Hand-over note, after two days with the survey department of a regional grid operator.

They map corridors and inspect masts far from any runway, and they want a fixed-wing survey drone that takes off and lands vertically. Two similar customers are waiting, so plan for 150 aircraft a year.

What they need:
- A payload of up to 5 kg, carried inside. Their mapping units fill 120 × 140 × 80 mm, bolt down with four M4 screws on 80 × 100 mm, and look straight down through a 60 mm lens.
- A steerable inspection camera on board as well. It must turn 130 degrees to either side and look from level to straight down.
- 1.5 hours of flight with the inspection camera alone, 40 minutes with the full payload, at 20 m/s or more.
- Three minutes of hover per flight with the full payload, holding its heading in an 8 m/s wind.
- Less than 25 kg all up, which is the legal limit of their licence.
- Assembled, it must stand in their field shelter: at most 3.7 m across and 2.0 m long, turning propellers included.
- Taken apart for the van, no piece may be longer than 1.4 m.
- It stands on mown grass 20 mm high. They fly on dry days, from -10 to +40 °C, often after an hour in full sun.
- Electric, at 44.4 V nominal. Their chargers take 22.2 V packs.
- If any one battery fails in flight, the pilot must still be able to steer. On the ground, one person must be able to cut the aircraft off from its batteries visibly.

Price: they have 25,000 euros per aircraft, without the mapping unit. Above that they hire a helicopter. How we build it, and with whom, is open.

# The design

**Hovering for minutes, flying for hours**

I begin with mass, because everything follows from it. My budget is 18 kg with all batteries and the inspection camera. Adding up the pieces and the harness, I fear about 21.4 kg, an estimate that the scales must settle. The full payload takes the place of 3 kg of batteries, so I size the aircraft for 21.4 - 3 + 5 = 23.4 kg, or 230 N.

A plain multirotor would be simplest. Hovering at 90 A and 44.4 V takes 4 kW, so 1.5 hours needs 6 kWh, about 25 kg of batteries. It needs a wing. Tilting the lift rotors forward would save a motor, but a 22 × 8 inch propeller that hovers well advances only 0.203 m × 5,400/60 = 18 m/s at its peak speed. It can't push at 22 m/s. So I use four fixed lift rotors, stopped in cruise, and one 19 × 12 inch pusher behind the pod.

The supplies split the same way. The lift rotors draw about 105 A with the full payload and 170 A for seconds. Two 44.4 V lithium-polymer strings of 4 Ah, side by side, give that. Two 8 Ah packs in series would too, but one dead pack would then stop all four rotors. Cruise wants energy: four 16 Ah lithium-ion packs hold 355 Wh in 1.5 kg each, against 178 Wh in 1.1 kg for the polymer type. With polymer packs throughout, the cruise supply would weigh 8.8 kg instead of 6.

The wing has 0.88 m². With the full payload at 22 m/s it works at a lift coefficient of 230/(296 × 0.88) = 0.88, and it stalls near 18 m/s. I stop at 3.3 m span. At 21.4 kg the induced drag is about 5 N, and 3.6 m would save only 0.8 N.

**Rotors, booms and tail**

Each boom carries two rotors, 465 mm ahead of and behind the middle. Their 559 mm discs then end at 185 mm, while the wing there runs from +120 to -174 mm, so no disc blows on it. I cant each rotor 6 degrees outward. At the full hover load a rotor gives 57 N for about 2.0 N m of drag torque, or 0.035 N m per newton. The cant adds 0.465 × sin 6° = 0.049 N m per newton in the same sense, so yaw control more than doubles.

That 2.0 N m is above the lift motor's rated 1.7 N m and below its peak of 2.8. Whether the motor bears this for three minutes isn't shown: its heating must be worked out, and a larger motor fitted if it runs too hot. At 170 rpm/V the peak draws 50 A from a 60 A controller. The pusher needs about 0.9 N m in cruise and has 1.8. The ailerons need about 0.25 N m at 30 m/s, and their servos are rated for 0.5 through equal arms of 17 mm. The camera's tilt motor gives 0.06 N m against 0.016 for 0.33 kg hung 5 mm off its axis.

The tail joins the booms as an inverted V: two surfaces and two servos, where two fins with a rudder each and a tailplane need three.

Each boom's core is a 25 × 23 mm carbon tube. A peak thrust of about 81 N on a 408 mm lever bends it with 33 N m at the front boom screw, or 76 N/mm². At the port for the tail lead, where a strip 7 mm wide is missing, it reaches about 90. A 28 mm carbon tube runs from boom to boom through the wing and takes their pitching torque.

**Taking it apart for the van**

The wing parts at 610 mm from the middle, just outside the booms. At 3 g each outer panel lifts about 193 N, 458 mm out from the joint: 88 N m. The 25 × 22 mm joiner tube has a section modulus of 614 mm³ and sees 144 N/mm². At the pod the spar takes about 205 N m in carbon caps of 12 × 1.5 mm, 35 mm apart, at some 320 N/mm². Pultruded carbon bears about 1,000 in compression, three times that.

Thumb screws hold the wing on the pod and the booms on the wing. Each clamps an aluminium pillar, because plastic would creep and lose the preload. The pillars' pilots take the shear, because the power plugs beside them have more play. The tail slides into the booms under two threaded collars.

**Skins at this price**

One aircraft has 18 shells. Laminated by hand at three hours each and 50 euros an hour, they would eat 2,700 euros of a 25,000 euro price. I vacuum-form them from ABS and trim them on a router. It costs mass: 1.6 m² of wing skin weighs about 1.7 kg, where a 0.5 mm laminate would weigh 1.2. Forming wants open shapes, so the wing splits on its chord plane and the pod down its middle. ABS is also soft, so carbon carries the bending, and foam stringers are meant to keep the thin panels from buckling.

Frames, webs and most ribs are laser-cut birch plywood that slots together. Control surfaces, tips, tail ends and fittings are sintered PA12. These are forty shapes, and at 5,000 euros a mould they would add 1,300 euros to each aircraft of the first year. Brackets and couplings are milled or turned aluminium. The two leg bows are 7075 strip, 36 × 6 mm. A 3 g landing puts about 190 N on each rear foot, at most 206 mm from the pad's edge. Even across the screw holes, where 25 mm of the width is left, that is 261 N/mm², about half of the 500 at which the alloy yields. One foot touching first has still to be calculated.

The sun moves all this. Over the 462 mm between the outermost supports in a boom, ABS grows 2 mm in 50 degrees and carbon hardly at all, so those supports sit on the tube in elastic sealant. The nylon ailerons are held lengthwise at the middle hinge, and the outer ones float 1.5 mm each way.

**Batteries, leads and service**

The packs slide in under the front cover, between rails, and a gate shuts them in. Their six plugs sit in a row right under that cover, so pulling them is the visible cut-off. Each lift string is two 22.2 V packs taped together, and the plug that links them is opened to charge them. If a string dies, its own protection board keeps the other from feeding it. The rear cruise pair lies almost at the balance point, and the payload replaces it there with little change of trim.

Two equal power boards, one per supply, both feed both servo rails through diodes. Heavy leads go through one main plug into the wing and on to a plug at each boom. The lift controllers sit in the booms on aluminium coolers, whose fins stand in the downwash. Each controller's branch has its own 80 A fuse, on the boom tube 94 mm forward of the plug. The pack fuses must pass 170 A, and with them alone a shorted branch could burn in its boom first. A blown fuse drops a rotor, but rated well above the 50 A peak, it blows only on a short, which has cost the rotor anyway. The 94 mm of lead before it, like the wing's leads, still depend on the two 200 A pack fuses. This is unsolved: the leads must outlast those fuses, or each boom's feed needs its own at the main plug.

The pod's frames go into its left half with the equipment on them, the right half closes it, and legs and camera follow. Each wing is built up in its lower skin. In the field the order is centre wing, outer wings, booms, tail and propellers, with the packs plugged in at the very end.

**Against the brief**

- Payload 5 kg: the bay is 132 × 154 × 88 mm for a unit of 120 × 140 × 80, with the M4 pattern and a 70 mm lens hole for the 60 mm lens. The fit is met. Looking straight down is met only with the pod level: the wing has no incidence, so the nose rides up in cruise and tips the lens forward. The wing must be set at that angle to the pod. The plywood floor under 5 kg in a hard landing is to be tested.
- Camera: 150 degrees each way, where 130 are asked. Met. Level to straight down is also met only with the pod level: it needs the same change to the wing, or the 90 degrees of tilt must grow by that angle.
- Endurance: at a lift-to-drag ratio of 12, cruise takes 15 A, and 80% of 32 Ah lasts 1.7 hours. With the payload, one 16 Ah string at 16.4 A lasts 47 minutes. To be tested. Payload costs half the endurance, which is my trade.
- Speed: 22 m/s planned, fairly close to the stall when full. To be tested.
- Hover: 80% of 8 Ah at 105 A gives 3.7 minutes. Motor heat and heading in wind are to be tested. Peak thrust is an estimated 1.4 times the full weight.
- Under 25 kg: 23.4 by my estimate. To be weighed; this is the thinnest margin.
- Shelter: 3.30 m across and 1.79 m long over the discs, within 3.7 and 2.0. Met.
- Longest piece: the pod, 1.25 m. The booms are 1.23 m with propellers off. The limit is 1.4. Met.
- Grass: the pusher's tip clears the ground by 31 mm unloaded and an estimated 26 standing. To be tested; taller grass is out.
- Heat and cold: growth is allowed for in booms and ailerons, but a soak in the sun is to be tested. The wing's skins are bedded on carbon, so their buckling between the stringers must be calculated first, as must what the packs give at -10 °C.
- 44.4 V from 22.2 V packs, two in series, and the cut-off, six plugs pulled by hand: met. Steering with one battery dead: provided in winged flight and in hover, to be tested. Three minutes at 105 A take 2.6 Ah from each lift string and leave 1.4 Ah, which carries the fully laden aircraft for at most 47 seconds if the other string dies then. The pilot must land at once, and before release each string must be tested to do that alone. Two strings of 8 Ah would give more time, but bring it to 25.6 kg. So the question stays open: the buyer must name the greatest hover height, and if the descent takes longer, the strings must grow as far as 25 kg allows.
- Price: not costed. Parts and work must be added up against the 25,000 euros before any mould is ordered, and the shops' capacity checked for 150 a year. Formed skins, laser-cut frames, printed fittings and bought tubes serve it.

design.py (build123d, millimetres) builds the pieces and their assembly, and ends with product, the parts list, where each made piece names the folder of its shop programs. Its other words: bodies: what moves as one, the first standing still; joins: how the copies of a body hold; joints: a tree, each at 0 in the pose drawn; loops: pins that close a linkage; cables: drawn only; order: each copy with the way it comes from, and how far; show: about six seconds of the product at work; yearly: how many are made in a year; spec: the ratings, loads, sizes and flows of such a product; drives: what moves each axis; tools: tool points with their payload; balances: it walks, flies, swims or balances. Part 1 of 5:

FILE: design.py
"""Lift-plus-cruise VTOL survey drone, 3.3 m span.

Pieces are drawn in aircraft axes: x forward from the middle of the four rotors, y to the left, z up from the boom axis.
STANCE sets the aircraft on its legs, nose up, with the span along the room's x.
"""

import math
from bisect import bisect
from collections import namedtuple
from functools import cache, partial
from itertools import accumulate

from build123d import *


WING_WALL, TAIL_SKIN, BOOM_WALL, POD_WALL = 1.15, 1.08, 1.2, 1.3
GLUE = 0.15  # epoxy line
LINING = WING_WALL + 0.1  # depth at which ribs and spigots lie under a wing's surface
THIN_WALL, OUTER_LOWER_WALL, BED = 0.93, 0.88, 1.4  # behind its nose a shallow wing skin is thinner and uneven inside, and what lies on it is bedded in thickened epoxy
THICK_NOSE, OUTER_LOWER_NOSE = 0.08, 0.12  # the shares of the chord over which a skin keeps its full wall
FILL = 0.4  # such a bed in a boom
TAPE, TAPE_T = 24, 0.3  # glass tape, laid in epoxy behind the shells' seams
SLIP = 0.2  # play in slots and sockets
LAND = 1  # blunts a sintered rim that would run out to a feather edge
SEAM, GAP, NOTCH_R, COVER_R = 0.5, 0.8, 2.5, 7  # gaps at a saddle and round a cover; inside corners of a routed edge, and of a cover in the belly

# Wing
SEMISPAN = 1650
WING_Z = 37  # chord plane
LEAD_X, LEAD_SWEEP = 198, 7.9  # leading edge on the centre line, degrees
TRAIL_X, TRAIL_SWEEP = -150, 2.4
ROOT_Y, JOINT_Y, TIP_Y = 140, 610, 1590  # the section is constant inside ROOT_Y
WING_FOIL = (0.125, 0.025)  # thickness and camber, of the chord
EDGE = 1.3  # half thickness of a trailing edge
TIP_ROWS = [(0, 0, 1), (16, 3, 0.97), (30, 12, 0.9), (42, 32, 0.78), (52, 66, 0.6), (58, 108, 0.42), (60, 140, 0.3)]  # out, leading edge set back, thickness kept
AILERON_Y, AILERON_HINGE, AILERON_THROW = 885, 0.78, 20
AILERON_POSE = 14

# Pod: x, half width, belly, chine, back, fullness above and below the chine
POD = [(-468, 36, -42, -6, 30, 2, 2), (-395, 55, -75, -4, 37, 2.1, 2.4), (-302, 85, -106, 2, 45, 2.2, 3), (-198, 118, -128, 12, 55, 2.2, 3.5),
       (-78, 139, -151, 19, 64, 2.2, 3.5), (52, 142, -161, 22, 72, 2.2, 3.5), (177, 139, -165, 19, 76, 2.2, 3.5), (291, 129, -166, 3, 78, 2.2, 3.5),
       (416, 112, -164, -20, 70, 2.2, 3.4), (520, 90, -155, -42, 43, 2.2, 3), (593, 67, -137, -59, 7, 2.1, 2.6), (645, 43, -113, -73, -30, 2, 2.2),
       (670, 22, -97, -79, -58, 2, 2), (678, 8, -89, -81, -73, 2, 2)]
POD_LEAN = (0.12, 0.25, 0.04)  # the flanks lean in from the chine, above and below; the belly rises from the keel, for draft
NOSE_X, NOSE_Z, TAIL_X, THRUST_Z = POD[-1][0], POD[-1][3], POD[0][0], POD[0][3]
HATCH_X, HATCH_Z, HATCH_SLOPE, HATCH_LENGTH = 228, 42, 11, 368  # front cover: rear corner, slope and length of its lower edge
HUMP_X = -176  # from here to the front cover the pod's back belongs to the centre wing
REAR_COVER_X, REAR_COVER_Z = (-388, HUMP_X - GAP), 24
VENT = [(-380, -66), (-320, -86)]  # edge of the vented cover under the pusher's controller
BELLY = [(-50, -136), (70, -144)]  # edge of the cover under the payload bay
WELL_LENGTH, WELL_Z = 104, -146  # opening in the belly over the gimbal

# Booms: rows as for the pod
BOOM_Y, BOOM_PARTING = 562, 4
BOOM = [(x, half, low, BOOM_PARTING, high, n, 2) for x, half, low, high, n in [
    (-647, 17.5, -17, 17.5, 2), (-575, 18, -17, 18, 2), (-535, 26, -17, 25, 2.3), (-500, 40, -17, 36, 2.8), (-465, 45, -17, 38, 2.8), (-430, 41, -17, 36, 2.8),
    (-390, 26, -17, 27, 2.4), (-340, 22, -17, 24, 2.2), (-230, 22, -17, 27, 2.2), (-160, 22, -17, 40, 2.4), (-100, 22, -17, 44, 2.4), (90, 22, -17, 44, 2.4),
    (140, 22, -17, 38, 2.4), (195, 22, -17, 33, 2.4), (345, 24, -17, 33, 2.4), (390, 29, -17, 33, 2.5), (430, 41, -17, 36, 2.8), (465, 45, -17, 38, 2.8),
    (500, 40, -17, 36, 2.8), (521, 29, -12, 26, 2.4), (535, 16, -6, 16, 2.2), (540, 7, -1, 9, 2)]]
ROTOR_X, ROTOR_CANT, PAD_Z = 465, 6, 24
LIFT_PROP_D, PUSHER_D = 559, 483
ROTOR_POSE = {(1, 1): 94, (-1, 1): 93, (1, -1): 88, (-1, -1): 93}
PUSHER_POSE = -8

# Tail: an inverted V with a flat top
TAIL_LEAD_X, TAIL_CHORD, TAIL_SLOPE, TAIL_TOP_Y = -862, 168, 31, 108
TAIL_FOIL = (0.115, 0)
PANEL = (BOOM_Y - TAIL_TOP_Y) / math.cos(math.radians(TAIL_SLOPE))
TAIL_Z = PANEL * math.sin(math.radians(TAIL_SLOPE))
SKIN_SPAN = (62, 488)  # along the panel, from the boom axis; the ruddervator is as long
RUDDER_CHORD, RUDDER_THROW, RUDDER_POSE = 46, 25, 20
CONE = [(-853, 16.5), (-950, 16.5), (-1010, 11.5), (-1046, 3)]  # x, radius

# Legs: two equal bows under a belly that rises aft
STANCE_PITCH, BOW_HEIGHT, TRACK, WHEELBASE = 5, 174, 500, 432
REAR_BOW = (-188, -134)  # x, z of its seat

# Gimbal
GIMBAL_X, GIMBAL_Z, BALL_R = 430, -217, 58
PUCK_X, PUCK_D = 180, 70


def sin(degrees):
    return math.sin(math.radians(degrees))


def cos(degrees):
    return math.cos(math.radians(degrees))


def tan(degrees):
    return math.tan(math.radians(degrees))


GEAR = Pos(REAR_BOW[0], 0, REAR_BOW[1]) * Rot(0, STANCE_PITCH, 0)  # level with the floor, on the rear bow's seat
STANCE = Pos(0, -REAR_BOW[0], BOW_HEIGHT) * Rot(0, 0, -90) * GEAR.inverse()
HATCH = Pos(HATCH_X, 0, HATCH_Z) * Rot(0, HATCH_SLOPE, 0)  # on the front cover's lower edge
SIDES = {1: "left", -1: "right"}
CUT, KEEP = Mode.SUBTRACT, Mode.INTERSECT
RIM = GLUE / 2  # a half shell stops this short of its parting plane


def rod(d, start, end):
    """A round bar or bore from point to point."""
    way = Vector(end) - Vector(start)
    return Solid.make_cylinder(d / 2, way.length, Plane(origin=start, z_dir=way))


def slab(xs, ys, zs):
    """A block between two values on each axis."""
    return Solid.make_box(abs(xs[1] - xs[0]), abs(ys[1] - ys[0]), abs(zs[1] - zs[0]), Plane(origin=(min(xs), min(ys), min(zs))))


def at(place, x=0, y=0, z=0):
    """The point x, y, z of a place's own axes."""
    return (place * Pos(x, y, z)).position


def corners(x, y):
    return [(i * x, j * y) for i in (1, -1) for j in (1, -1)]


def ring_of(radius, count, start=0):
    return [(radius * cos(start + k * 360 / count), radius * sin(start + k * 360 / count)) for k in range(count)]


def rounded(length, width, radius, centre=(0, 0, 0), turn=0):
    """A rectangle with round corners, level, as a face."""
    face = Face.make_rect(length, width)
    return Pos(*centre) * Rot(0, 0, turn) * face.fillet_2d(radius, face.vertices())


def upright(face, z0, z1):
    """A face in XY, drawn up from z0 to z1."""
    return Solid.extrude(Pos(0, 0, z0) * face, (0, 0, z1 - z0))


def turned(points):
    """A body of revolution about z, through (radius, z)."""
    return Solid.revolve(Face(closed(*[(r, 0, z) for r, z in points])), 360, Axis.Z)


def mirrored(piece):
    """The right-hand piece of a left-hand one."""
    with BuildPart() as other:
        add(piece)
        mirror(about=Plane.XZ, mode=Mode.REPLACE)
    return other.part


def closed(*runs):
    """A wire through runs of points: a list is a smooth curve, a single point a corner."""
    runs = [[Vector(p) for p in r] if isinstance(r, list) else [Vector(r)] for r in runs]
    edges = []
    for run, after in zip(runs, runs[1:] + runs[:1]):
        if len(run) > 1:
            edges.append(Edge.make_spline(run, parameters=list(range(len(run)))))
        if (run[-1] - after[0]).length > 1e-6:
            edges.append(Edge.make_line(run[-1], after[0]))
    return Wire(edges)


def across(*runs, half=200, round_at=(), radius=NOTCH_R):
    """A side-view outline of (x, z) runs, swept across the aircraft; round_at numbers the corners that a cutter leaves round."""
    lift = lambda p: (p[0], -half, p[1])
    face = Face(closed(*[[lift(p) for p in r] if isinstance(r, list) else lift(r) for r in runs]))
    if round_at:
        face = face.fillet_2d(radius, [face.vertices().sort_by_distance(lift(runs[k]))[0] for k in round_at])
    return Solid.extrude(face, (0, 2 * half, 0))


# ---------------------------------------------------------------- pod and boom bodies


def row_at(rows, x):
    """The row at x, on curves that pass through the given rows and never overshoot them."""
    steps = [b[0] - a[0] for a, b in zip(rows, rows[1:])]
    rates = [[(v - u) / h for u, v in zip(a, b)] for a, b, h in zip(rows, rows[1:], steps)]
    blend = lambda p, q, g, h: 3 * (g + h) / ((2 * h + g) / p + (h + 2 * g) / q) if p * q > 0 else 0
    slopes = [rates[0], *([blend(p, q, g, h) for p, q in zip(a, b)] for a, b, g, h in zip(rates, rates[1:], steps, steps[1:])), rates[-1]]
    k = min(max(bisect([r[0] for r in rows], x) - 1, 0), len(steps) - 1)
    t, h = (x - rows[k][0]) / steps[k], steps[k]
    return [(1 + 2 * t) * (1 - t) ** 2 * a + t * (1 - t) ** 2 * h * p + t * t * (3 - 2 * t) * b + t * t * (t - 1) * h * q
            for a, b, p, q in zip(rows[k], rows[k + 1], slopes[k], slopes[k + 1])]


def quarter(row, upper, lean, count):
    """Points at even steps from the widest line to the centre plane."""
    x, half, low, mid, high, n_up, n_low = row
    rise, n = (high - mid, n_up) if upper else (low - mid, n_low)
    share = min(max(half - 36, 0) / 30, 1)  # round sections have neither chine nor keel
    lean, keel = lean[not upper] * abs(rise) * share, 0 if upper else lean[2] * share
    fine = []
    for k in range(201):
        up, out = sin(k * 0.45) ** (2 / n), abs(cos(k * 0.45)) ** (2 / n) * (k < 200)
        y = (half - lean * up) * out
        fine.append(complex(y, mid + (rise + keel * y) * up))
    run = [0, *accumulate(abs(b - a) for a, b in zip(fine, fine[1:]))]
    spots = [(bisect(run, s := run[-1] * k / count) - 1, s) for k in range(1, count)]
    return [fine[0], *(fine[i] + (fine[i + 1] - fine[i]) * (s - run[i]) / (run[i + 1] - run[i]) for i, s in spots), fine[-1]]


def outline(rows, lean, x, wall=0.0, count=9):
    """The upper and the lower curve of the section at x as (y, z), from left to right, a wall's thickness inside the skin."""
    curves = []
    for upper in (True, False):
        points, before, after = (quarter(row_at(rows, x + dx), upper, lean, count) for dx in (0, -0.5, 0.5))
        inner = []
        for k, p in enumerate(points):
            way = points[min(k + 1, count)] - points[max(k - 1, 0)]
            normal = 1 if k == 0 else (1j if upper else -1j) if k == count else way / abs(way) * (-1j if upper else 1j)
            flare = ((after[k] - before[k]) / normal).real
            inner.append(p - normal * wall * math.hypot(1, flare))
        curves.append([(p.real, p.imag) for p in inner] + [(-p.real, p.imag) for p in inner[-2::-1]])
    curves[1][0], curves[1][-1] = curves[0][0], curves[0][-1]
    return curves


def hull(rows, lean, x0, x1, wall, step, count=9):
    """The body between x0 and x1, lofted through sections that crowd where the outline turns."""
    fine = [row_at(rows, x0 + (x1 - x0) * k / 400) for k in range(401)]
    run = [0, *accumulate(math.hypot(b[0] - a[0], 2 * max(abs(v - u) for u, v in zip(a[1:5], b[1:5]))) for a, b in zip(fine, fine[1:]))]
    n, wires = max(round(run[-1] / step), 3), []
    for k in range(n + 1):
        i = min(bisect(run, s := run[-1] * k / n) - 1, 399)
        x = fine[i][0] + (fine[i + 1][0] - fine[i][0]) * (s - run[i]) / (run[i + 1] - run[i])
        above, below = outline(rows, lean, x, wall, count)
        wires.append(closed([(x, *p) for p in above], [(x, *p) for p in below[::-1]]))
    return Solid.make_loft(wires)


@cache
def pod(wall=0.0):
    """The pod's outside, or the room a wall inside it, which runs out at both ends."""
    past = 0.5 * bool(wall)
    return hull(POD, POD_LEAN, TAIL_X - past, NOSE_X + past, wall, 45)


def pod_half_width(x, z, wall=POD_WALL + GLUE):
    above, below = outline(POD, POD_LEAN, x, wall, 40)
    side = below[40:0:-1] + above[:41]
    (y0, z0), (y1, z1) = next((a, b) for a, b in zip(side, side[1:]) if a[1] <= z <= b[1])
    return y0 + (y1 - y0) * (z - z0) / (z1 - z0)


def pod_height(x, y, upper=True, wall=0.0):
    side = outline(POD, POD_LEAN, x, wall, 40)[not upper][:41]
    (y0, z0), (y1, z1) = next((a, b) for a, b in zip(side, side[1:]) if a[0] >= abs(y) >= b[0])
    return z0 + (z1 - z0) * (abs(y) - y0) / (y1 - y0)


@cache
def boom(wall=0.0):
    """The boom about its own axis, closed at the nose and open at the coupling."""
    return hull(BOOM, (0, 0, 0), BOOM[0][0] - bool(wall), BOOM[-1][0] - wall, wall, 22, 6)


# ---------------------------------------------------------------- aerofoils


def foil_z(foil, chord, u, side):
    """Height of a four-digit aerofoil at the fraction u of its chord; side 1 is the top, -1 the underside."""
    half = 5 * foil[0] * (0.2969 * u**0.5 - 0.126 * u - 0.3516 * u**2 + 0.2843 * u**3 - 0.1036 * u**4)
    camber = foil[1] * ((0.8 * u - u * u) / 0.16 if u < 0.4 else (0.2 + 0.8 * u - u * u) / 0.36)
    return chord * (camber + side * half) + side * EDGE * u * u


def foil_curve(foil, lead, chord, side, wall=0.0, end=1.0, aft=None, nose=THICK_NOSE):
    """(x, z) from the leading edge to the fraction end, a wall's thickness inside the skin; aft is that depth behind the fraction nose, if it differs."""
    skin = lambda u: complex(lead - u * chord, foil_z(foil, chord, u, side))
    depth = lambda u: wall + ((aft or wall) - wall) * min(max((u - nose) / 0.05, 0), 1)
    points = [(lead - depth(0), 0)]
    for k in range(1, 17):
        u = min(end, 1 - wall / chord) * (1 - cos(k * 90 / 16))
        way = skin(u + 1e-5) - skin(u - 1e-5)
        p = skin(u) + 1j * side * depth(u) * way / abs(way) if k < 16 else skin(u) - 1j * side * depth(u)
        points.append((p.real, p.imag))
    return points


def wing_chord(y):
    """Leading edge and chord at y."""
    y = max(abs(y), ROOT_Y)
    lead = LEAD_X - y * tan(LEAD_SWEEP)
    return lead, lead - (TRAIL_X - y * tan(TRAIL_SWEEP))


def wing_x(y, u):
    lead, chord = wing_chord(y)
    return lead - u * chord


def wing_z(x, y, side, wall=0.0):
    lead, chord = wing_chord(y)
    return WING_Z + foil_z(WING_FOIL, chord, (lead - x) / chord, side) - side * wall


def wing_curve(y, side, wall=0.0, end=1.0):
    lower, outer = side < 0, abs(y) > JOINT_Y
    aft = {WING_WALL: OUTER_LOWER_WALL if lower and outer else THIN_WALL, LINING: BED}.get(wall) if lower or outer else None
    nose = OUTER_LOWER_NOSE if aft == OUTER_LOWER_WALL else THICK_NOSE
    return [(x, y, WING_Z + z) for x, z in foil_curve(WING_FOIL, *wing_chord(y), side, wall, end, aft, nose)]


def wing(stations, wall=0.0, end=1.0):
    """The wing's outside, or the room in it, between stations along the span."""
    return Solid.make_loft([closed(wing_curve(y, 1, wall, end), wing_curve(y, -1, wall, end)[::-1]) for y in stations], ruled=True)


def half_section(curve, level, side, room):
    """Closes a curve from the leading edge on its parting plane."""
    (x0, y, _), (x1, _, _) = curve[0], curve[-1]
    if room:
        return closed(curve, (x1, y, level - side), (x0, y, level - side))
    return closed([(x0, y, level + side * RIM), *curve[1:]], (x1, y, level + side * RIM))


def wing_half(stations, side, wall=0.0):
    """The part of the wing above or below the chord plane, or the room in it, which runs out at both ends."""
    past = 0.01 * bool(wall)
    stations = [stations[0] - past, *stations[1:-1], stations[-1] + past]
    return Solid.make_loft([half_section(wing_curve(y, side, wall, 0.991 if wall and side < 0 else 1), WING_Z, side, wall) for y in stations], ruled=True)


def tip_body(rows, wall=0.0):
    wires = []
    for out, back, kept in rows:
        lead, chord = wing_chord(TIP_Y + out)
        foil = tuple(v * min(kept * chord / (chord - back), 1) for v in WING_FOIL)
        top, under = ([(x, TIP_Y + out, WING_Z + z) for x, z in foil_curve(foil, lead - back, chord - back, s, wall, 0.86 if wall else 1)] for s in (1, -1))
        wires.append(closed(top, under[::-1]))
    return Solid.make_loft(wires)


def tail_curve(side, wall=0.0, end=1.0):
    return foil_curve(TAIL_FOIL, TAIL_LEAD_X, TAIL_CHORD, side, wall, end)


def tail_z(x, wall=0.0):
    return foil_z(TAIL_FOIL, TAIL_CHORD, (TAIL_LEAD_X - x) / TAIL_CHORD, 1) - wall


def tail_section(place, wall=0.0, end=1.0):
    """The tail's aerofoil as a wire; place turns (x, height) into a point."""
    return closed([place(*p) for p in tail_curve(1, wall, end)], [place(*p) for p in tail_curve(-1, wall, end)[::-1]])


def panel(s0, s1, wall=0.0, end=1.0):
    """A length of tail in panel axes: y along the panel, z across it."""
    return Solid.extrude(Face(tail_section(lambda x, z: (x, s0, z), wall, end)), (0, s1 - s0, 0))


def panel_place(side):
    """Panel axes of the right half rise along +y; the left half's are turned over about x, so that +z faces inward there."""
    return Pos(0, side * BOOM_Y, 0) * Rot(90 + side * (90 - TAIL_SLOPE), 0, 0)


def blade(rows, hand):
    """One propeller blade along +x, turning about z: rows of radius, chord, twist, thickness, sweep and rise."""
    wires = []
    for r, chord, twist, thick, sweep, rise in rows:
        spots = [(k / 5) ** 2 for k in range(6)]
        turn = lambda u, s: complex((0.4 - u) * chord, foil_z((thick / chord, 0.03), chord, u, s) - s * 0.7 * u * u) * complex(cos(twist), sin(twist))
        top, under = ([(r, hand * (turn(u, s).real + sweep), turn(u, s).imag + rise) for u in spots] for s in (1, -1))
        wires.append(closed(top, under[::-1]))
    return Solid.make_loft(wires)


def rotor_place(fore, side):
    """On a motor pad, z along the rotor's shaft."""
    return Pos(fore * ROTOR_X, side * BOOM_Y, 0) * Rot(-side * ROTOR_CANT, 0, 0) * Pos(0, 0, PAD_Z)


# ---------------------------------------------------------------- control surfaces and their servos
# A surface's own axes lie on its hinge at the horn: x forward, y along the hinge, z away from the linkage.

SURFACE_WALL, END_GAP, LIP = 0.9, 1.5, 3.5  # the fixed skins end LIP ahead of the hinge
HINGE_SHANK, HINGE_REACH, HINGE_BORE = 3.2, 18, 3.4
# Nylon grows more than wing and tail, so each leaf floats on its pin, this far each way; the middle notch, close on its fork, locates the surface
HINGE_FLOAT, HINGE_KNUCKLE, HINGE_CHEEK = 1.5, 1.9, 1.15
FORK_HALF = HINGE_KNUCKLE / 2 + HINGE_FLOAT + HINGE_CHEEK
AILERON_LINK_Y, AILERON_HINGES = 1165, (930, 1237, 1544)
RUDDER_LINK, RUDDER_HINGES = 185, (90, 275, 460)
RUDDER_X = TAIL_LEAD_X - TAIL_CHORD + RUDDER_CHORD
RUDDER_NOSE = tail_z(RUDDER_X) - 0.3
NOSE_GAP = 1.5  # from a surface's round nose to the rear web
ARM, LINK, HORN_T = 17, 50.5, 2  # arm and horn are equal and parallel
HORN_TAB = (-21, -6)
SERVO_X, SERVO_Y, SERVO_T = (-22.5, 7.5), (-39, -3.5), 10  # the case, from its output
SERVO_LUGS, LUG_T = [(-26, -21), (11, -21)], 1.5
BAY_CENTRE, BAY_SIZE, BAY_FLANGE, BAY_SEAT, COVER_T = (-7.5, -20), (49, 63), 4, 5.3, 1.5
COVER_SCREWS = [(BAY_CENTRE[0] + x, BAY_CENTRE[1] + y) for x, y in corners(19.5, 26.5)]
EYE_T, SHOULDER = 3, 3.4
PILOT, SMALL_CLEAR = 1.7, 2.4  # holes for the 2.2 tapping screws
SPLICE_Y, SPLICE_LAP = 40, 12  # an aileron is longer than the printer's room, and is bonded from two lengths
Control = namedtuple("Control", "name frame hand pose throw hinges bay")


def aileron_nose(y):
    """Centre and radius of the aileron's round nose."""
    x = wing_x(y, AILERON_HINGE)
    top, under = wing_z(x, y, 1), wing_z(x, y, -1)
    return Vector(x, y, (top + under) / 2), (top - under) / 2 - 0.3


def aileron_frame(side):
    spot, way = aileron_nose(AILERON_LINK_Y)[0], aileron_nose(TIP_Y)[0] - aileron_nose(AILERON_Y)[0]
    way = Vector(side * way.X, way.Y, side * way.Z).normalized()
    ahead = Vector(way.Y, -way.X, 0).normalized()
    return Plane(origin=(spot.X, side * spot.Y, spot.Z), x_dir=ahead, z_dir=ahead.cross(way)).location


def servo_bay(skin):
    """The servo's output, LINK from the hinge, its frame lying on the skin whose height is skin(x)."""
    x = LINK
    for _ in range(4):
        aft, fore = (x + BAY_CENTRE[0] + s * (BAY_SIZE[0] / 2 + BAY_FLANGE) for s in (-1, 1))
        slope = (skin(fore) - skin(aft)) / (fore - aft)
        z = skin(aft) + slope * (x - aft) + BAY_SEAT + BED
        x = math.sqrt(LINK**2 - z**2)
    return Pos(x, 0, z) * Rot(0, -math.degrees(math.atan(slope)), 0)


def aileron_control(side):
    left = aileron_frame(1)
    skin = lambda x: wing_z((p := at(left, x, BAY_CENTRE[1])).X, p.Y, -1) - p.Z
    hinges = [side * at(left.inverse(), *aileron_nose(y)[0]).Y for y in AILERON_HINGES]
    return Control(f"{SIDES[side]} aileron", aileron_frame(side), side, -side * AILERON_POSE, AILERON_THROW, hinges, servo_bay(skin))


def rudder_control(side):
    frame = panel_place(side) * Pos(RUDDER_X, RUDDER_LINK, 0) * Rot(90 + side * 90, 0, 0)
    hinges = [side * (RUDDER_LINK - s) for s in RUDDER_HINGES]
    return Control(f"{SIDES[side]} ruddervator", frame, -side, RUDDER_POSE, RUDDER_THROW, hinges, servo_bay(lambda x: -tail_z(RUDDER_X + x)))


CONTROLS = [*map(aileron_control, SIDES), *map(rudder_control, SIDES)]


def deflected(c):
    return c.frame * Rot(0, c.pose, 0)


def arm_place(c):
    return c.frame * Pos(c.bay.position) * Rot(0, c.pose, 0)


def pushrod_place(c):
    eye, way = at(Rot(0, c.pose, 0), z=-ARM), c.bay.position
    return c.frame * Pos(eye) * Pos(0, c.hand * (HORN_T + SHOULDER) / 2, 0) * Rot(0, -math.degrees(math.atan2(way.Z, way.X)), 0)


def bay_window(bay, hand):
    """The opening in the skin round a servo frame's lip, in plan."""
    centre, ahead = at(bay, BAY_CENTRE[0], hand * BAY_CENTRE[1], -BAY_SEAT - 1), at(bay, 1) - bay.position
    return rounded(BAY_SIZE[0] * math.hypot(ahead.X, ahead.Y) + 0.3, BAY_SIZE[1] + 0.3, 4.15, (centre.X, centre.Y), math.degrees(math.atan2(ahead.Y, ahead.X)))


def surface_body(ends, wall=0.0, share=1.0):
    """A wedge between two ends, each the centre and radius of its round nose and the point of its trailing edge; or the room in that share of its chord."""
    wires = []
    for (centre, radius, trail), inward in zip(ends, (1, -1)):
        ahead = centre - trail
        ahead, up, shift = Vector(ahead.X, ahead.Y, 0).normalized(), Vector(0, 0, 1), Vector(0, inward * wall, 0)
        aft, half, r = centre + (trail - centre) * share + shift, radius + (EDGE - radius) * share - wall, radius - wall
        top, under = centre + shift + up * r, centre + shift - up * r
        flanks = Wire.make_polygon([under, aft - up * half, aft + up * half, top], close=False)
        wires.append(Wire([Edge.make_three_point_arc(top, centre + shift + ahead * r, under), *flanks.edges()]))
    return Solid.make_loft(wires, ruled=True)


def surface(ends, hinges):
    """A hollow control surface with blocks for its hinges and horn."""
    notches = [(y, FORK_HALF + SLIP + play) for y, play in zip(hinges, (HINGE_FLOAT, 0, HINGE_FLOAT))]
    blocks = [slab((-HINGE_REACH - 3, 12), (y - half - 2, y + half + 2), (-12, 12)) for y, half in notches] + [slab((HORN_TAB[0] - 2, HORN_TAB[1] + 2), (-3, 3), (-12, 12))]
    with BuildPart() as part:
        add(surface_body(ends))
        add(surface_body(ends, SURFACE_WALL, 0.9).cut(*blocks), mode=CUT)
        add(rod(4.5, (0, -500, 0), (0, 500, 0)), mode=CUT)  # lets the powder out
        for y, half in notches:
            add(slab((-3.5, 12), (y - half, y + half), (-12, 12)), mode=CUT)
            add(rod(HINGE_BORE, (0, y, 0), (-HINGE_REACH - 1, y, 0)), mode=CUT)
        add(slab((HORN_TAB[0] - 0.1, HORN_TAB[1] + 0.1), (-HORN_T / 2 - 0.1, HORN_T / 2 + 0.1), (-12, 1.1)), mode=CUT)
    return part.part


def aileron_ends():
    own = aileron_frame(1).inverse()
    return [(at(own, *aileron_nose(y)[0]), aileron_nose(y)[1], at(own, wing_x(y, 1), y, WING_Z)) for y in (AILERON_Y + END_GAP, TIP_Y - END_GAP)]


def aileron_length(y0, y1):
    return surface(aileron_ends(), CONTROLS[0].hinges) & slab((-99, 99), (y0, y1), (-20, 20))


@cache
def make_left_inner_aileron():
    ends, between = aileron_ends(), lambda y0, y1: slab((-99, 99), (SPLICE_Y + y0, SPLICE_Y + y1), (-20, 20))
    with BuildPart() as part:
        add(aileron_length(-500, SPLICE_Y))
        add([surface_body(ends, SURFACE_WALL / 2, 0.72) & between(-4, -1), surface_body(ends, SURFACE_WALL + GLUE, 0.7) & between(-2, SPLICE_LAP)])
        add(surface_body(ends, 2 * SURFACE_WALL + GLUE, 0.62) & between(-5, SPLICE_LAP + 1), mode=CUT)
    return part.part


@cache
def make_left_outer_aileron():
    with BuildPart() as part:
        add(aileron_length(SPLICE_Y, 500))
    return part.part


def make_right_inner_aileron():
    return mirrored(make_left_inner_aileron())


def make_right_outer_aileron():
    return mirrored(make_left_outer_aileron())


@cache
def make_left_ruddervator():
    spots = (RUDDER_LINK - SKIN_SPAN[1] + END_GAP, RUDDER_LINK - SKIN_SPAN[0] - END_GAP)
    return surface([(Vector(0, y, 0), RUDDER_NOSE, Vector(-RUDDER_CHORD, y, 0)) for y in spots], CONTROLS[2].hinges)


def make_right_ruddervator():
    return mirrored(make_left_ruddervator())


def make_horn():
    with BuildPart() as horn:
        with BuildSketch():
            Polygon((HORN_TAB[1], 1), (HORN_TAB[0], 1), (HORN_TAB[0], -7), (-2, -ARM - 2.2), (2.3, -ARM + 1.9), (HORN_TAB[1], -8), align=None)
            with Locations((0, -ARM)):
                Circle(3.4)
                Circle(1, mode=CUT)  # M2
        extrude(amount=HORN_T / 2, both=True)
    return horn.part


@cache
def make_left_servo_frame():
    with BuildPart() as frame:
        with BuildSketch(Plane.XY.offset(-BAY_SEAT)), Locations(BAY_CENTRE):
            RectangleRounded(BAY_SIZE[0] + 2 * BAY_FLANGE, BAY_SIZE[1] + 2 * BAY_FLANGE, 6)
        extrude(amount=1.6)
        with BuildSketch(Plane.XY.offset(-BAY_SEAT)), Locations(BAY_CENTRE):  # the lip that is bonded in the skin
            RectangleRounded(*BAY_SIZE, 4)
            RectangleRounded(BAY_SIZE[0] - 2, BAY_SIZE[1] - 2, 3, mode=CUT)
        extrude(amount=-COVER_T)
        add([rod(6, (x, y, -BAY_SEAT), (x, y, 2)) for x, y in COVER_SCREWS])
        add([slab((x - 4.8, x + 4.8), (y - 5, y + 5), (-BAY_SEAT, 6)) for x, y in SERVO_LUGS])
        add(slab((SERVO_X[0] - SLIP, SERVO_X[1] + SLIP), (SERVO_Y[0] - SLIP, 0), (-BAY_SEAT, 9)), mode=CUT)
        add(slab((-12, 9), (SERVO_Y[1], 2.5), (-BAY_SEAT, 9)), mode=CUT)
        add([slab((x - 3.6, x + 3.6), (y - 3.5, y + 3.5), (-BAY_SEAT, LUG_T / 2)) for x, y in SERVO_LUGS], mode=CUT)
        add([rod(PILOT, (x, y, -9), (x, y, 9)) for x, y in COVER_SCREWS + SERVO_LUGS], mode=CUT)
    return frame.part


def make_right_servo_frame():
    return mirrored(make_left_servo_frame())


def make_servo_cover():
    with BuildPart() as cover:
        with BuildSketch():
            with Locations(BAY_CENTRE):
                RectangleRounded(BAY_SIZE[0] - 2 - 2 * SLIP, BAY_SIZE[1] - 2 - 2 * SLIP, 3)
            RectangleRounded(21, 4.5, 1, mode=CUT)
            with Locations(*COVER_SCREWS):
                Circle(SMALL_CLEAR / 2, mode=CUT)
        extrude(amount=COVER_T / 2, both=True)
    return cover.part


def make_servo_case():
    with BuildPart() as case:
        add(slab(SERVO_X, SERVO_Y, (-SERVO_T / 2, SERVO_T / 2)))
        fillet(case.edges().filter_by(Axis.Y), 1.5)
        add([upright(rounded(6, 6, 1.5, (x, y)), -LUG_T / 2, LUG_T / 2) for x, y in SERVO_LUGS])
        add(slab((SERVO_LUGS[0][0] + 2, SERVO_LUGS[1][0] - 2), (SERVO_LUGS[0][1] - 2.9, SERVO_LUGS[0][1] + 2.9), (-LUG_T / 2, LUG_T / 2)))
        add([rod(SMALL_CLEAR, (x, y, -2), (x, y, 2)) for x, y in SERVO_LUGS], mode=CUT)
        add(rod(6, (0, 0, 0), (0, -12, 0)), mode=CUT)
    return case.part


def make_servo_output():
    """The 25-tooth spline with its aluminium arm."""
    with BuildPart() as output:
        with BuildSketch(Plane.XZ):
            Polygon((-3.9, 0), (-2.9, -ARM), (2.9, -ARM), (3.9, 0), align=None)
            Circle(4)
            with Locations((0, -ARM)):
                Circle(3)
                Circle(1, mode=CUT)
        extrude(amount=HORN_T / 2, both=True)
        add([rod(8, (0, 0, 0), (0, SERVO_Y[1] + 0.3, 0)), rod(5.9, (0, 0, 0), (0, -11.8, 0))])
    return output.part


def make_pushrod():
    with BuildPart() as link:
        add(rod(2, (2.5, 0, 0), (LINK - 2.5, 0, 0)))
        for x, way in ((0, 1), (LINK, -1)):
            add([rod(6.5, (x, -EYE_T / 2, 0), (x, EYE_T / 2, 0)), slab((x + 2 * way, x + 13 * way), (-1.4, 1.4), (-2, 2))])
            add(rod(3.06, (x, -3, 0), (x, 3, 0)), mode=CUT)
    return link.part


def make_pivot_screw():
    with BuildPart() as screw:
        add(turned([(0, 2), (2.5, 2), (2.5, 0), (1.5, 0), (1.5, -SHOULDER), (1, -SHOULDER), (1, -SHOULDER - HORN_T), (0, -SHOULDER - HORN_T)]))
        with BuildSketch(Plane.XY.offset(0.7)):
            RegularPolygon(1, 6, major_radius=False)
        extrude(amount=2, mode=CUT)
    return screw.part


def make_hinge_fork():
    with BuildPart() as fork:
        add([rod(5, (0, -FORK_HALF, 0), (0, FORK_HALF, 0)), slab((0, 4.5), (-FORK_HALF, FORK_HALF), (-1.7, 1.7))])
        add(slab((-3, 2.8), (HINGE_CHEEK - FORK_HALF, FORK_HALF - HINGE_CHEEK), (-3, 3)), mode=CUT)
        add([rod(1.2, (0, -FORK_HALF, 0), (0, FORK_HALF, 0)), rod(HINGE_SHANK, (4, 0, 0), (HINGE_REACH, 0, 0))])
    return fork.part


def make_hinge_leaf():
    half = HINGE_KNUCKLE / 2
    with BuildPart() as leaf:
        add([rod(5, (0, -half, 0), (0, half, 0)), slab((-4, 0), (-half, half), (-1.2, 1.2)), rod(HINGE_SHANK, (-3.2, 0, 0), (-HINGE_REACH, 0, 0))])
        add(rod(1.3, (0, -2, 0), (0, 2, 0)), mode=CUT)
    return leaf.part


# ---------------------------------------------------------------- wing

PANEL_GAP = 0.2  # each skin stops this short of a joint
CENTRE_SPAN = [PANEL_GAP - JOINT_Y, -ROOT_Y, ROOT_Y, JOINT_Y - PANEL_GAP]
OUTER_SPAN = [JOINT_Y + PANEL_GAP, TIP_Y - PANEL_GAP]
RIB_T, SLEEVE_RIB_T, ROOT_RIB_T, WEB_T, REAR_WEB_T, RIB_END = 3, 6, 4, 3, 4, 0.9
SPAR_X, REAR_WEB_X, CENTRE_CAP = 32, -98, (12, 1.5)  # the centre wing's spars run square to the pod
SPAR_U, OUTER_CAP = 0.2, (10, 1)
CENTRE_RIB_Y, OUTER_RIBS, ROOT_RIB_Y = 340, (AILERON_Y - 3.5, 1095, 1370), OUTER_SPAN[0] + ROOT_RIB_T / 2
OUTER_WEB_Y = (ROOT_RIB_Y + ROOT_RIB_T / 2, TIP_Y - 13)
BOOM_RIB_Y, BOOM_RIB_WALL, BOOM_RIB_END, BOOM_RIB_FLANGE = (548, JOINT_Y - 0.1), 1.8, 0.86, 8
JOINER, SLEEVE, JOINER_Z = (25, 22, 547), (27, 25.1, 275), WING_Z + 6.1  # outside, bore, length; on x = 0
TORQUE_TUBE, STOP_T = (28, SLEEVE[1], 2 * BOOM_RIB_Y[1]), 6  # from boom to boom: it carries their pitching torque to the pod, and its ends take the joiners
BLOCK_WALL, BLOCK_HALF, BLOCK_LENGTH = 2, 11.4, 36  # blocks join tube and sleeves to the spars
DOWEL_X, DOWEL_Z, DOWEL = -88, WING_Z + 5, (6, 24)
LOCK_X, LOCK_Y, LOCK_TOP, TONGUE_Z, TONGUE = -46, 595, 60.5, 42, (14, 4)
POST_D, POST_HOLE, M5_CLEAR, DECK_Z = 11, 11.4, 5.5, 21
DECK_SEAT, SADDLE_Z = DECK_Z + 1, 24  # levels of the hardpoints on which the wing's pillars stand
PILLAR_PILOT, RECESS = (7.8, 1.5), (8, 2)  # each pillar's pilot lies in a recess of its hardpoint, and takes the shear
WING_POSTS, POST_BLOCK = [(76, 53, 72), (-78, 118, 62)], (22, 14)  # x, y, top
POD_RIBS = [y + (POST_BLOCK[1] + RIB_T) / 2 for _, y, _ in WING_POSTS]
BOOM_POSTS = [(57, BOOM_Y, 64), (-114, BOOM_Y, 54)]
# Stringers of rigid foam stand from skin to skin, so that the thin panels between them buckle neither in torsion nor in the sun: (y, x) of both ends
CENTRE_STRINGERS = [((POD_RIBS[1] + RIB_T / 2 + 0.3, x0), (BOOM_RIB_Y[0] - 0.8, x1)) for x0, x1 in ((124, 96), (78, 66), (-23, -23), (-72, -72))]
OUTER_STRINGERS = [((626, -19), (OUTER_WEB_Y[1], -93)), ((626, -56), (OUTER_RIBS[1] - 2, -98)), ((1195, -104), (OUTER_WEB_Y[1], -128))]
STRINGER_T = 6
DUCT_X, DUCT_Z, DUCT = -48, WING_Z + 7, (24, 10)  # the harness runs through this slot in the centre wing's ribs
MAIN_PLUG, BOOM_PLUG = (56, 22, 30, 20), (48, 16, 12, 12)  # length, width, height of the plug, and y of its screws
SOCKET_HEIGHT, EAR, EAR_Z, EAR_PILOT = 20, (10, 4), (3.5, 7), 2.3  # an ear's width and reach past its screw, and its faces from the mating plane
SERVO_PLUG = (11, 12, 14)  # diameter, length of plug and of socket
MAIN_PLUG_AT, BOOM_PLUG_AT, WING_PLUG_AT = (DUCT_X, 0, DECK_Z + EAR_Z[1]), (DUCT_X, BOOM_Y, 28.5), (-69, JOINT_Y, WING_Z + 6)
BRIDGE, BRIDGE_Z = (66, 6), MAIN_PLUG_AT[2] + EAR_Z[1]  # width and thickness of the plate that holds the main socket
PUCK_LEAD_Z = 55  # the satellite receiver's lead passes the spar here
LID_X, LID_SIZE, LID_T, LID_SCREWS = 162, (104, 92), 1.3, corners(44, 38)  # centre wing cover
LID_FRAME_T, LID_LEDGE, PUCK_PAD, PUCK_Z = 2.5, 5, 46, 77.5


def depth_at(x, y, width):
    """The lowest and the highest level that a strip of this width finds inside the skins."""
    edges = (x - width / 2, x + width / 2)
    return max(wing_z(e, y, -1, BED) for e in edges), min(wing_z(e, y, 1, BED) for e in edges)


def spar_line(y, rear=False):
    """Where a web crosses the station y: x, its lower and upper edge, its thickness, the caps' section and its sweep as a slope."""
    if y < JOINT_Y:
        x, slope = REAR_WEB_X if rear else SPAR_X, 0
        cap = (0, 0) if rear else CENTRE_CAP
    else:
        line = (lambda v: aileron_nose(v)[0].X + aileron_nose(v)[1] + NOSE_GAP + REAR_WEB_T / 2) if rear else (lambda v: wing_x(v, SPAR_U))
        x, slope, cap = line(y), line(y + 1) - line(y), (0, 0) if rear else OUTER_CAP
    thick = REAR_WEB_T if rear and y > JOINT_Y else WEB_T
    low, high = depth_at(x, y, max(cap[0], thick))
    return x, low + cap[1], high - cap[1], thick, cap, slope


def spar_slots(y, thickness, rear=False):
    """What a rib gives up to a web: the lower half of the crossing, and the room of both caps. Faces in (x, z)."""
    x, low, high, thick, cap, slope = spar_line(y, rear)
    play = 0.1 + abs(slope) * (thickness + 0.2) / 2
    box = lambda half, z0, z1: Face(closed((x - half, z0), (x + half, z0), (x + half, z1), (x - half, z1)))
    return [box(thick / 2 + play, 0, (low + high) / 2 + 0.05), *([box(cap[0] / 2 + play, 0, low + 0.05), box(cap[0] / 2 + play, high - 0.05, 99)] if cap[0] else [])]


def rib_face(y, thickness, end):
    top, under = ([(x, z) for x, _, z in wing_curve(y + thickness / 2, side, LINING, end)] for side in (1, -1))
    return Face(closed(top, under[::-1]))


def stringer_line(line, y):
    """Where a stringer crosses the station y: x, its lower and upper edge, and its sweep as a slope."""
    (y0, x0), (y1, x1) = line
    slope = (x1 - x0) / (y1 - y0)
    x = x0 + slope * (y - y0)
    return x, *depth_at(x, y, STRINGER_T), slope


def crosses_stringer(line, y):
    return line[0][0] < y < line[1][0]


def rib(y, thickness, holes, crosses=(False, True), duct=True):
    """A rib in (x, z). It is slotted where it crosses a web or a stringer, and butts on a rear web that it doesn't cross. Its nose leaves room for the seam's tape."""
    lead, chord = wing_chord(y + thickness / 2)
    end = RIB_END if True in crosses or not crosses else (lead - spar_line(y - thickness / 2, True)[0] - REAR_WEB_T / 2 - 0.05) / chord
    with BuildPart() as part:
        with BuildSketch():
            add(rib_face(y, thickness, end))
            for rear in crosses:
                add(spar_slots(y, thickness, rear), mode=CUT)
            for x, low, high, slope in (stringer_line(line, y) for line in CENTRE_STRINGERS + OUTER_STRINGERS if crosses_stringer(line, y)):
                with Locations((x, (2 * low + high) / 3 + 0.05)):
                    Rectangle(STRINGER_T + SLIP + abs(slope) * (thickness + 0.2), 40, align=(Align.CENTER, Align.MAX), mode=CUT)
            if crosses and y > ROOT_Y:
                with Locations((lead - TAPE / 2 + 0.5, WING_Z)):
                    Rectangle(40, 60, align=(Align.MIN, Align.CENTER), mode=CUT)
            if duct:  # a rib of the centre wing; the torque tube lies on the lower skin
                with Locations((DUCT_X, DUCT_Z)):
                    SlotOverall(*DUCT, mode=CUT)
                with Locations((0, JOINER_Z)):
                    Circle((TORQUE_TUBE[0] + SLIP) / 2, mode=CUT)
                    Rectangle(16, 30, align=(Align.CENTER, Align.MAX), mode=CUT)
            for x, z, d in holes:
                with Locations((x, z)):
                    Circle(d / 2, mode=CUT)
        extrude(amount=thickness / 2, both=True)
    return part.part


def lightening(y, *spots):
    """Round holes in the middle of the section at y, 4 short of the skins."""
    spans = [(x, *depth_at(x, y, 8)) for x in (wing_x(y, u) for u in spots)]
    return [(x, (low + high) / 2, int(high - low - 8)) for x, low, high in spans]


def rib_place(y):
    return Plane.XZ.offset(-y).location


def web(stations, ribs, rear, holes=(), tenon=0):
    """A spar web in (length, z), slotted from above for the ribs (station, thickness); a tenon of half its depth may stand out of its start."""
    slope = spar_line(abs(stations[-1]), rear)[5]
    along = lambda y: (y - stations[0]) * math.hypot(1, slope)
    edge = [(along(y), *spar_line(abs(y), rear)[1:4]) for y in stations]
    with BuildPart() as part:
        with BuildSketch():
            Polygon(*[(s, low) for s, low, _, _ in edge], *[(s, high) for s, _, high, _ in edge[::-1]], align=None)
            if tenon:
                _, low, high, _ = edge[0]
                with Locations((-tenon / 2, (low + high) / 2)):
                    Rectangle(tenon, (high - low) / 2)
            for y, thickness in ribs:
                _, low, high, thick, _, _ = spar_line(abs(y), rear)
                with Locations((along(y), (low + high) / 2 - 0.05)):
                    Rectangle(thickness + SLIP + abs(slope) * (thick + 0.4), 40, align=(Align.CENTER, Align.MIN), mode=CUT)
            for y, z, d in holes:
                with Locations((along(y), z)):
                    Circle(d / 2, mode=CUT)
        extrude(amount=edge[0][3] / 2, both=True)
    return part.part


def web_place(y, rear, side=1):
    """For a web that starts at the station y and runs toward that side."""
    x, *_, slope = spar_line(abs(y), rear)
    way = Vector(slope, side, 0).normalized()
    return Plane(origin=(x, side * y, 0), x_dir=way, z_dir=way.cross(Vector(0, 0, 1))).location


def cap(stations, side, section):
    """A pultruded carbon strip along a web's upper or lower edge, in the web's axes."""
    slope = spar_line(abs(stations[-1]))[5]
    edge = [((y - stations[0]) * math.hypot(1, slope), spar_line(abs(y))[2 if side > 0 else 1]) for y in stations]
    with BuildPart() as strip:
        with BuildSketch():
            add(Face(closed(*edge, *[(s, z + side * section[1]) for s, z in edge[::-1]])))
        extrude(amount=section[0] / 2, both=True)
    return strip.part


SPAR_KNEES = (ROOT_Y, CENTRE_RIB_Y + 10, BOOM_RIB_Y[0] - 10, 600)
SPAR_STATIONS = [s * y for s, ys in ((-1, SPAR_KNEES[::-1]), (1, SPAR_KNEES)) for y in ys]
REAR_STATIONS = [0.1 - BOOM_RIB_Y[0], -ROOT_Y, ROOT_Y, BOOM_RIB_Y[0] - 0.1]
CENTRE_CROSSINGS = [(s * y, t) for s in SIDES for y, t in zip((*POD_RIBS, CENTRE_RIB_Y), (RIB_T, RIB_T, SLEEVE_RIB_T))]
OUTER_CROSSINGS = list(zip(OUTER_RIBS, (SLEEVE_RIB_T, RIB_T, RIB_T)))
OUTER_STATIONS = [OUTER_WEB_Y[0] + 0.7, OUTER_WEB_Y[1]]


def make_centre_spar():
    return web(SPAR_STATIONS, CENTRE_CROSSINGS + [(s * (BOOM_RIB_Y[0] + BOOM_RIB_WALL / 2), BOOM_RIB_WALL) for s in SIDES], False, [(0, PUCK_LEAD_Z, 8)])


def make_centre_rear_web():
    return web(REAR_STATIONS, CENTRE_CROSSINGS, True)


def make_outer_spar():
    return web(OUTER_STATIONS, OUTER_CROSSINGS, False, tenon=ROOT_RIB_T)


def make_outer_rear_web():
    sweep = -spar_line(TIP_Y, True)[5]
    holes = [(y + sweep * (aileron_nose(y)[1] + NOSE_GAP + REAR_WEB_T / 2), aileron_nose(y)[0].Z, HINGE_BORE) for y in AILERON_HINGES]
    return web(OUTER_STATIONS, OUTER_CROSSINGS[:1], True, holes, ROOT_RIB_T)


SLEEVE_HOLE, LEAD_U = (0, JOINER_Z, SLEEVE[0] + SLIP), 0.65  # the aileron servo's lead runs at this share of the chord


def make_centre_rib():
    return rib(CENTRE_RIB_Y, SLEEVE_RIB_T, [(x, z, 20) for x, z, _ in lightening(CENTRE_RIB_Y, 0.19, 0.316)])


def make_root_rib():
    holes = [SLEEVE_HOLE, (DOWEL_X, DOWEL_Z, DOWEL[0] + 0.1), (WING_PLUG_AT[0], WING_PLUG_AT[2], SERVO_PLUG[0] + SLIP), *lightening(ROOT_RIB_Y, 0.05, 0.13)]
    with BuildPart() as part:
        add(rib(ROOT_RIB_Y, ROOT_RIB_T, holes, (), duct=False))
        with Locations((LOCK_X, TONGUE_Z + TONGUE[1] / 2)):
            Box(TONGUE[0] + SLIP, TONGUE[1] + 2 * GLUE, 2 * ROOT_RIB_T, mode=CUT)
        for rear in (False, True):  # mortises for both webs
            _, low, high, thick, _, slope = spar_line(OUTER_STATIONS[0], rear)
            with Locations((spar_line(ROOT_RIB_Y, rear)[0], (low + high) / 2)):
                Box(thick + SLIP + abs(slope) * ROOT_RIB_T, (high - low) / 2 + SLIP, 2 * ROOT_RIB_T, mode=CUT)
    return part.part


def make_inner_rib():
    return rib(OUTER_RIBS[0], SLEEVE_RIB_T, [SLEEVE_HOLE, *lightening(OUTER_RIBS[0], 0.11, 0.513, LEAD_U)], duct=False)


def make_middle_rib():
    return rib(OUTER_RIBS[1], RIB_T, lightening(OUTER_RIBS[1], 0.12, 0.31, 0.51, LEAD_U), (False,), duct=False)


def make_outer_rib():
    return rib(OUTER_RIBS[2], RIB_T, lightening(OUTER_RIBS[2], 0.125, 0.3, 0.483, LEAD_U), (False,), duct=False)


def make_pod_rib():
    return rib(POD_RIBS[0], RIB_T, lightening(POD_RIBS[0], 0.1, 0.2))

def stringer(line):
    """A stringer in (length, z), slotted from above for the ribs."""
    (y0, _), (y1, _) = line
    slope = stringer_line(line, y0)[3]
    along = lambda y: (y - y0) * math.hypot(1, slope)
    stations = sorted([y0 + (y1 - y0) * k / 8 for k in range(9)] + [ROOT_Y] * (y0 < ROOT_Y))
    edge = [(along(y), *stringer_line(line, y)[1:3]) for y in stations]
    with BuildPart() as part:
        with BuildSketch():
            Polygon(*[(s, low) for s, low, _ in edge], *[(s, high) for s, _, high in edge[::-1]], align=None)
            for y, thickness in CENTRE_CROSSINGS + OUTER_CROSSINGS:
                if crosses_stringer(line, y):
                    _, low, high, _ = stringer_line(line, y)
                    with Locations((along(y), (2 * low + high) / 3 - 0.05)):
                        Rectangle(thickness + SLIP + abs(slope) * (STRINGER_T + 0.4), 40, align=(Align.CENTER, Align.MIN), mode=CUT)
        extrude(amount=STRINGER_T / 2, both=True)
    return part.part


def stringer_places(line):
    (y0, x0), (y1, x1) = line
    ways = {side: Vector(x1 - x0, side * (y1 - y0), 0).normalized() for side in SIDES}
    return [Plane(origin=(x0, side * y0, 0), x_dir=way, z_dir=way.cross(Vector(0, 0, 1))).location for side, way in ways.items()]


def make_nose_stringer():
    return stringer(CENTRE_STRINGERS[0])


def make_front_stringer():
    return stringer(CENTRE_STRINGERS[1])


def make_middle_stringer():
    return stringer(CENTRE_STRINGERS[2])


def make_rear_stringer():
    return stringer(CENTRE_STRINGERS[3])


def make_long_stringer():
    return stringer(OUTER_STRINGERS[0])


def make_root_stringer():
    return stringer(OUTER_STRINGERS[1])


def make_tip_stringer():
    return stringer(OUTER_STRINGERS[2])


def nose_tape(*stations):
    """Tape that lines a leading edge; each station gives a skin's inside for a side and a depth."""
    wires = []
    for curve in stations:
        runs = []
        for side, wall, way in ((1, LINING, -1), (-1, LINING, 1), (-1, LINING + TAPE_T, -1), (1, LINING + TAPE_T, 1)):
            points = curve(side, wall)
            edge = Edge.make_spline(points, parameters=list(range(len(points))))
            runs.append([edge @ (TAPE / 2 / edge.length * (k / 8) ** 1.5) for k in range(9)][::way])
        wires.append(closed(*runs))
    with BuildPart() as tape:
        add(Solid.make_loft(wires, ruled=True))
    return tape.part


def wing_tape(y0, y1):
    return nose_tape(*(partial(wing_curve, y) for y in (y0, y1)))


CENTRE_TAPE_Y, OUTER_TAPE_Y = (ROOT_Y + 2, BOOM_RIB_Y[0] - 1), (OUTER_WEB_Y[0] + 1, OUTER_WEB_Y[1])
CENTRE_BLOCK_Y, SLEEVE_BLOCK_Y = CENTRE_RIB_Y + (SLEEVE_RIB_T + BLOCK_LENGTH) / 2 + 0.1, OUTER_RIBS[0] - (SLEEVE_RIB_T + BLOCK_LENGTH) / 2 - 0.1


def tube_block(d, y, length, low, high):
    """A hollow block about a tube's axis at the station y; it is bonded round the tube and on the spar, and cut off at the levels low and high."""
    x, *_, slope = spar_line(y)
    ends = (-length / 2, length / 2)
    plan = lambda inset: Face(closed((0, ends[0]), *[(x - WEB_T / 2 - GLUE - inset + slope * v, v) for v in ends], (0, ends[1])))
    with BuildPart() as block:
        add(upright(plan(0), -BLOCK_HALF, BLOCK_HALF))
        add(upright(plan(BLOCK_WALL), BLOCK_WALL - BLOCK_HALF, BLOCK_HALF - BLOCK_WALL), mode=CUT)
        Cylinder((d + SLIP) / 2 + BLOCK_WALL, length, rotation=(90, 0, 0))
        Cylinder((d + SLIP) / 2, length, rotation=(90, 0, 0), mode=CUT)
        add(slab((-99, 99), ends, (low, high)), mode=KEEP)
    return block.part


def make_sleeve_block():
    """Takes the load at the joiner's outer end into the outer spar."""
    flat = SLEEVE_HOLE[2] / 2 + 1
    return tube_block(SLEEVE[0], SLEEVE_BLOCK_Y, BLOCK_LENGTH, -flat, flat)


def make_centre_block():
    """Takes the load at the joiner's inner end into the centre spar."""
    return tube_block(TORQUE_TUBE[0], CENTRE_BLOCK_Y, BLOCK_LENGTH, -BLOCK_HALF, 20)


def make_torque_block():
    """Lies between two pod ribs; its cheeks hand the tube's torque to them, and so to the pillars."""
    length, (x, _, _) = POD_RIBS[1] - POD_RIBS[0] - RIB_T - SLIP, WING_POSTS[1]
    aft, top = x + POST_BLOCK[0] / 2 + 0.1, (TORQUE_TUBE[0] + SLIP) / 2 + BLOCK_WALL
    with BuildPart() as block:
        add(tube_block(TORQUE_TUBE[0], POD_RIBS[0], length, -BLOCK_HALF, 20))
        for side in SIDES:
            with BuildSketch(Plane.XZ.offset(side * length / 2)):
                Polygon((aft, -9), (-top, -BLOCK_HALF), (0, -BLOCK_HALF), (0, top - 0.5), (aft, 9), align=None)
                Circle(top - BLOCK_WALL / 2, mode=CUT)
                with Locations((DUCT_X, DUCT_Z - JOINER_Z)):
                    SlotOverall(*DUCT, mode=CUT)
            extrude(amount=-side * RIB_T)
    return block.part


def make_joiner_stop():
    return tube(TORQUE_TUBE[1] - SLIP, 0, STOP_T)


def plug_screws(size):
    return [(0, side * size[3]) for side in SIDES]


def plug_body(size, play=0.0, centre=(0, 0)):
    return rounded(size[0] + 2 * play, size[1] + 2 * play, 3 + play, centre)


def plug_ears(size, play=0.0, centre=(0, 0)):
    return rounded(EAR[0] + 2 * play, 2 * (size[3] + EAR[1] + play), 3 + play, centre)


def plug_window(size, x, y):
    """The opening in a skin through which a plug or socket goes in and comes out."""
    return (plug_body(size, 0.4, (x, y)) + plug_ears(size, 0.4, (x, y))).face()


def make_socket_bridge():
    with BuildPart() as bridge:
        with BuildSketch():
            Rectangle(BRIDGE[0], 2 * POD_RIBS[0] - RIB_T - SLIP)
            add(plug_body(MAIN_PLUG, SLIP), mode=CUT)
            with Locations(*plug_screws(MAIN_PLUG)):
                Circle(EAR_PILOT / 2, mode=CUT)
            with Locations((0, 42), (0, -42)):
                RectangleRounded(BRIDGE[0] - 16, 22, 8, mode=CUT)
        extrude(amount=BRIDGE[1])
    return bridge.part


def wing_post(x):
    """Holds a pillar, and is bonded to a rib."""
    with BuildPart() as post:
        add(wing([-POST_BLOCK[1] / 2, POST_BLOCK[1] / 2], LINING, RIB_END) & slab((x - POST_BLOCK[0] / 2, x + POST_BLOCK[0] / 2), (-20, 20), (0, 99)))
        add(rod(POST_D + SLIP, (x, 0, 0), (x, 0, 99)), mode=CUT)
    return post.part


def make_front_wing_post():
    return wing_post(WING_POSTS[0][0])


def make_rear_wing_post():
    return wing_post(WING_POSTS[1][0])


PILLARS = [WING_POSTS[0][2] - DECK_SEAT, WING_POSTS[1][2] - DECK_SEAT, BOOM_POSTS[1][2] - SADDLE_Z]  # lengths; the middle one also serves a boom's front screw
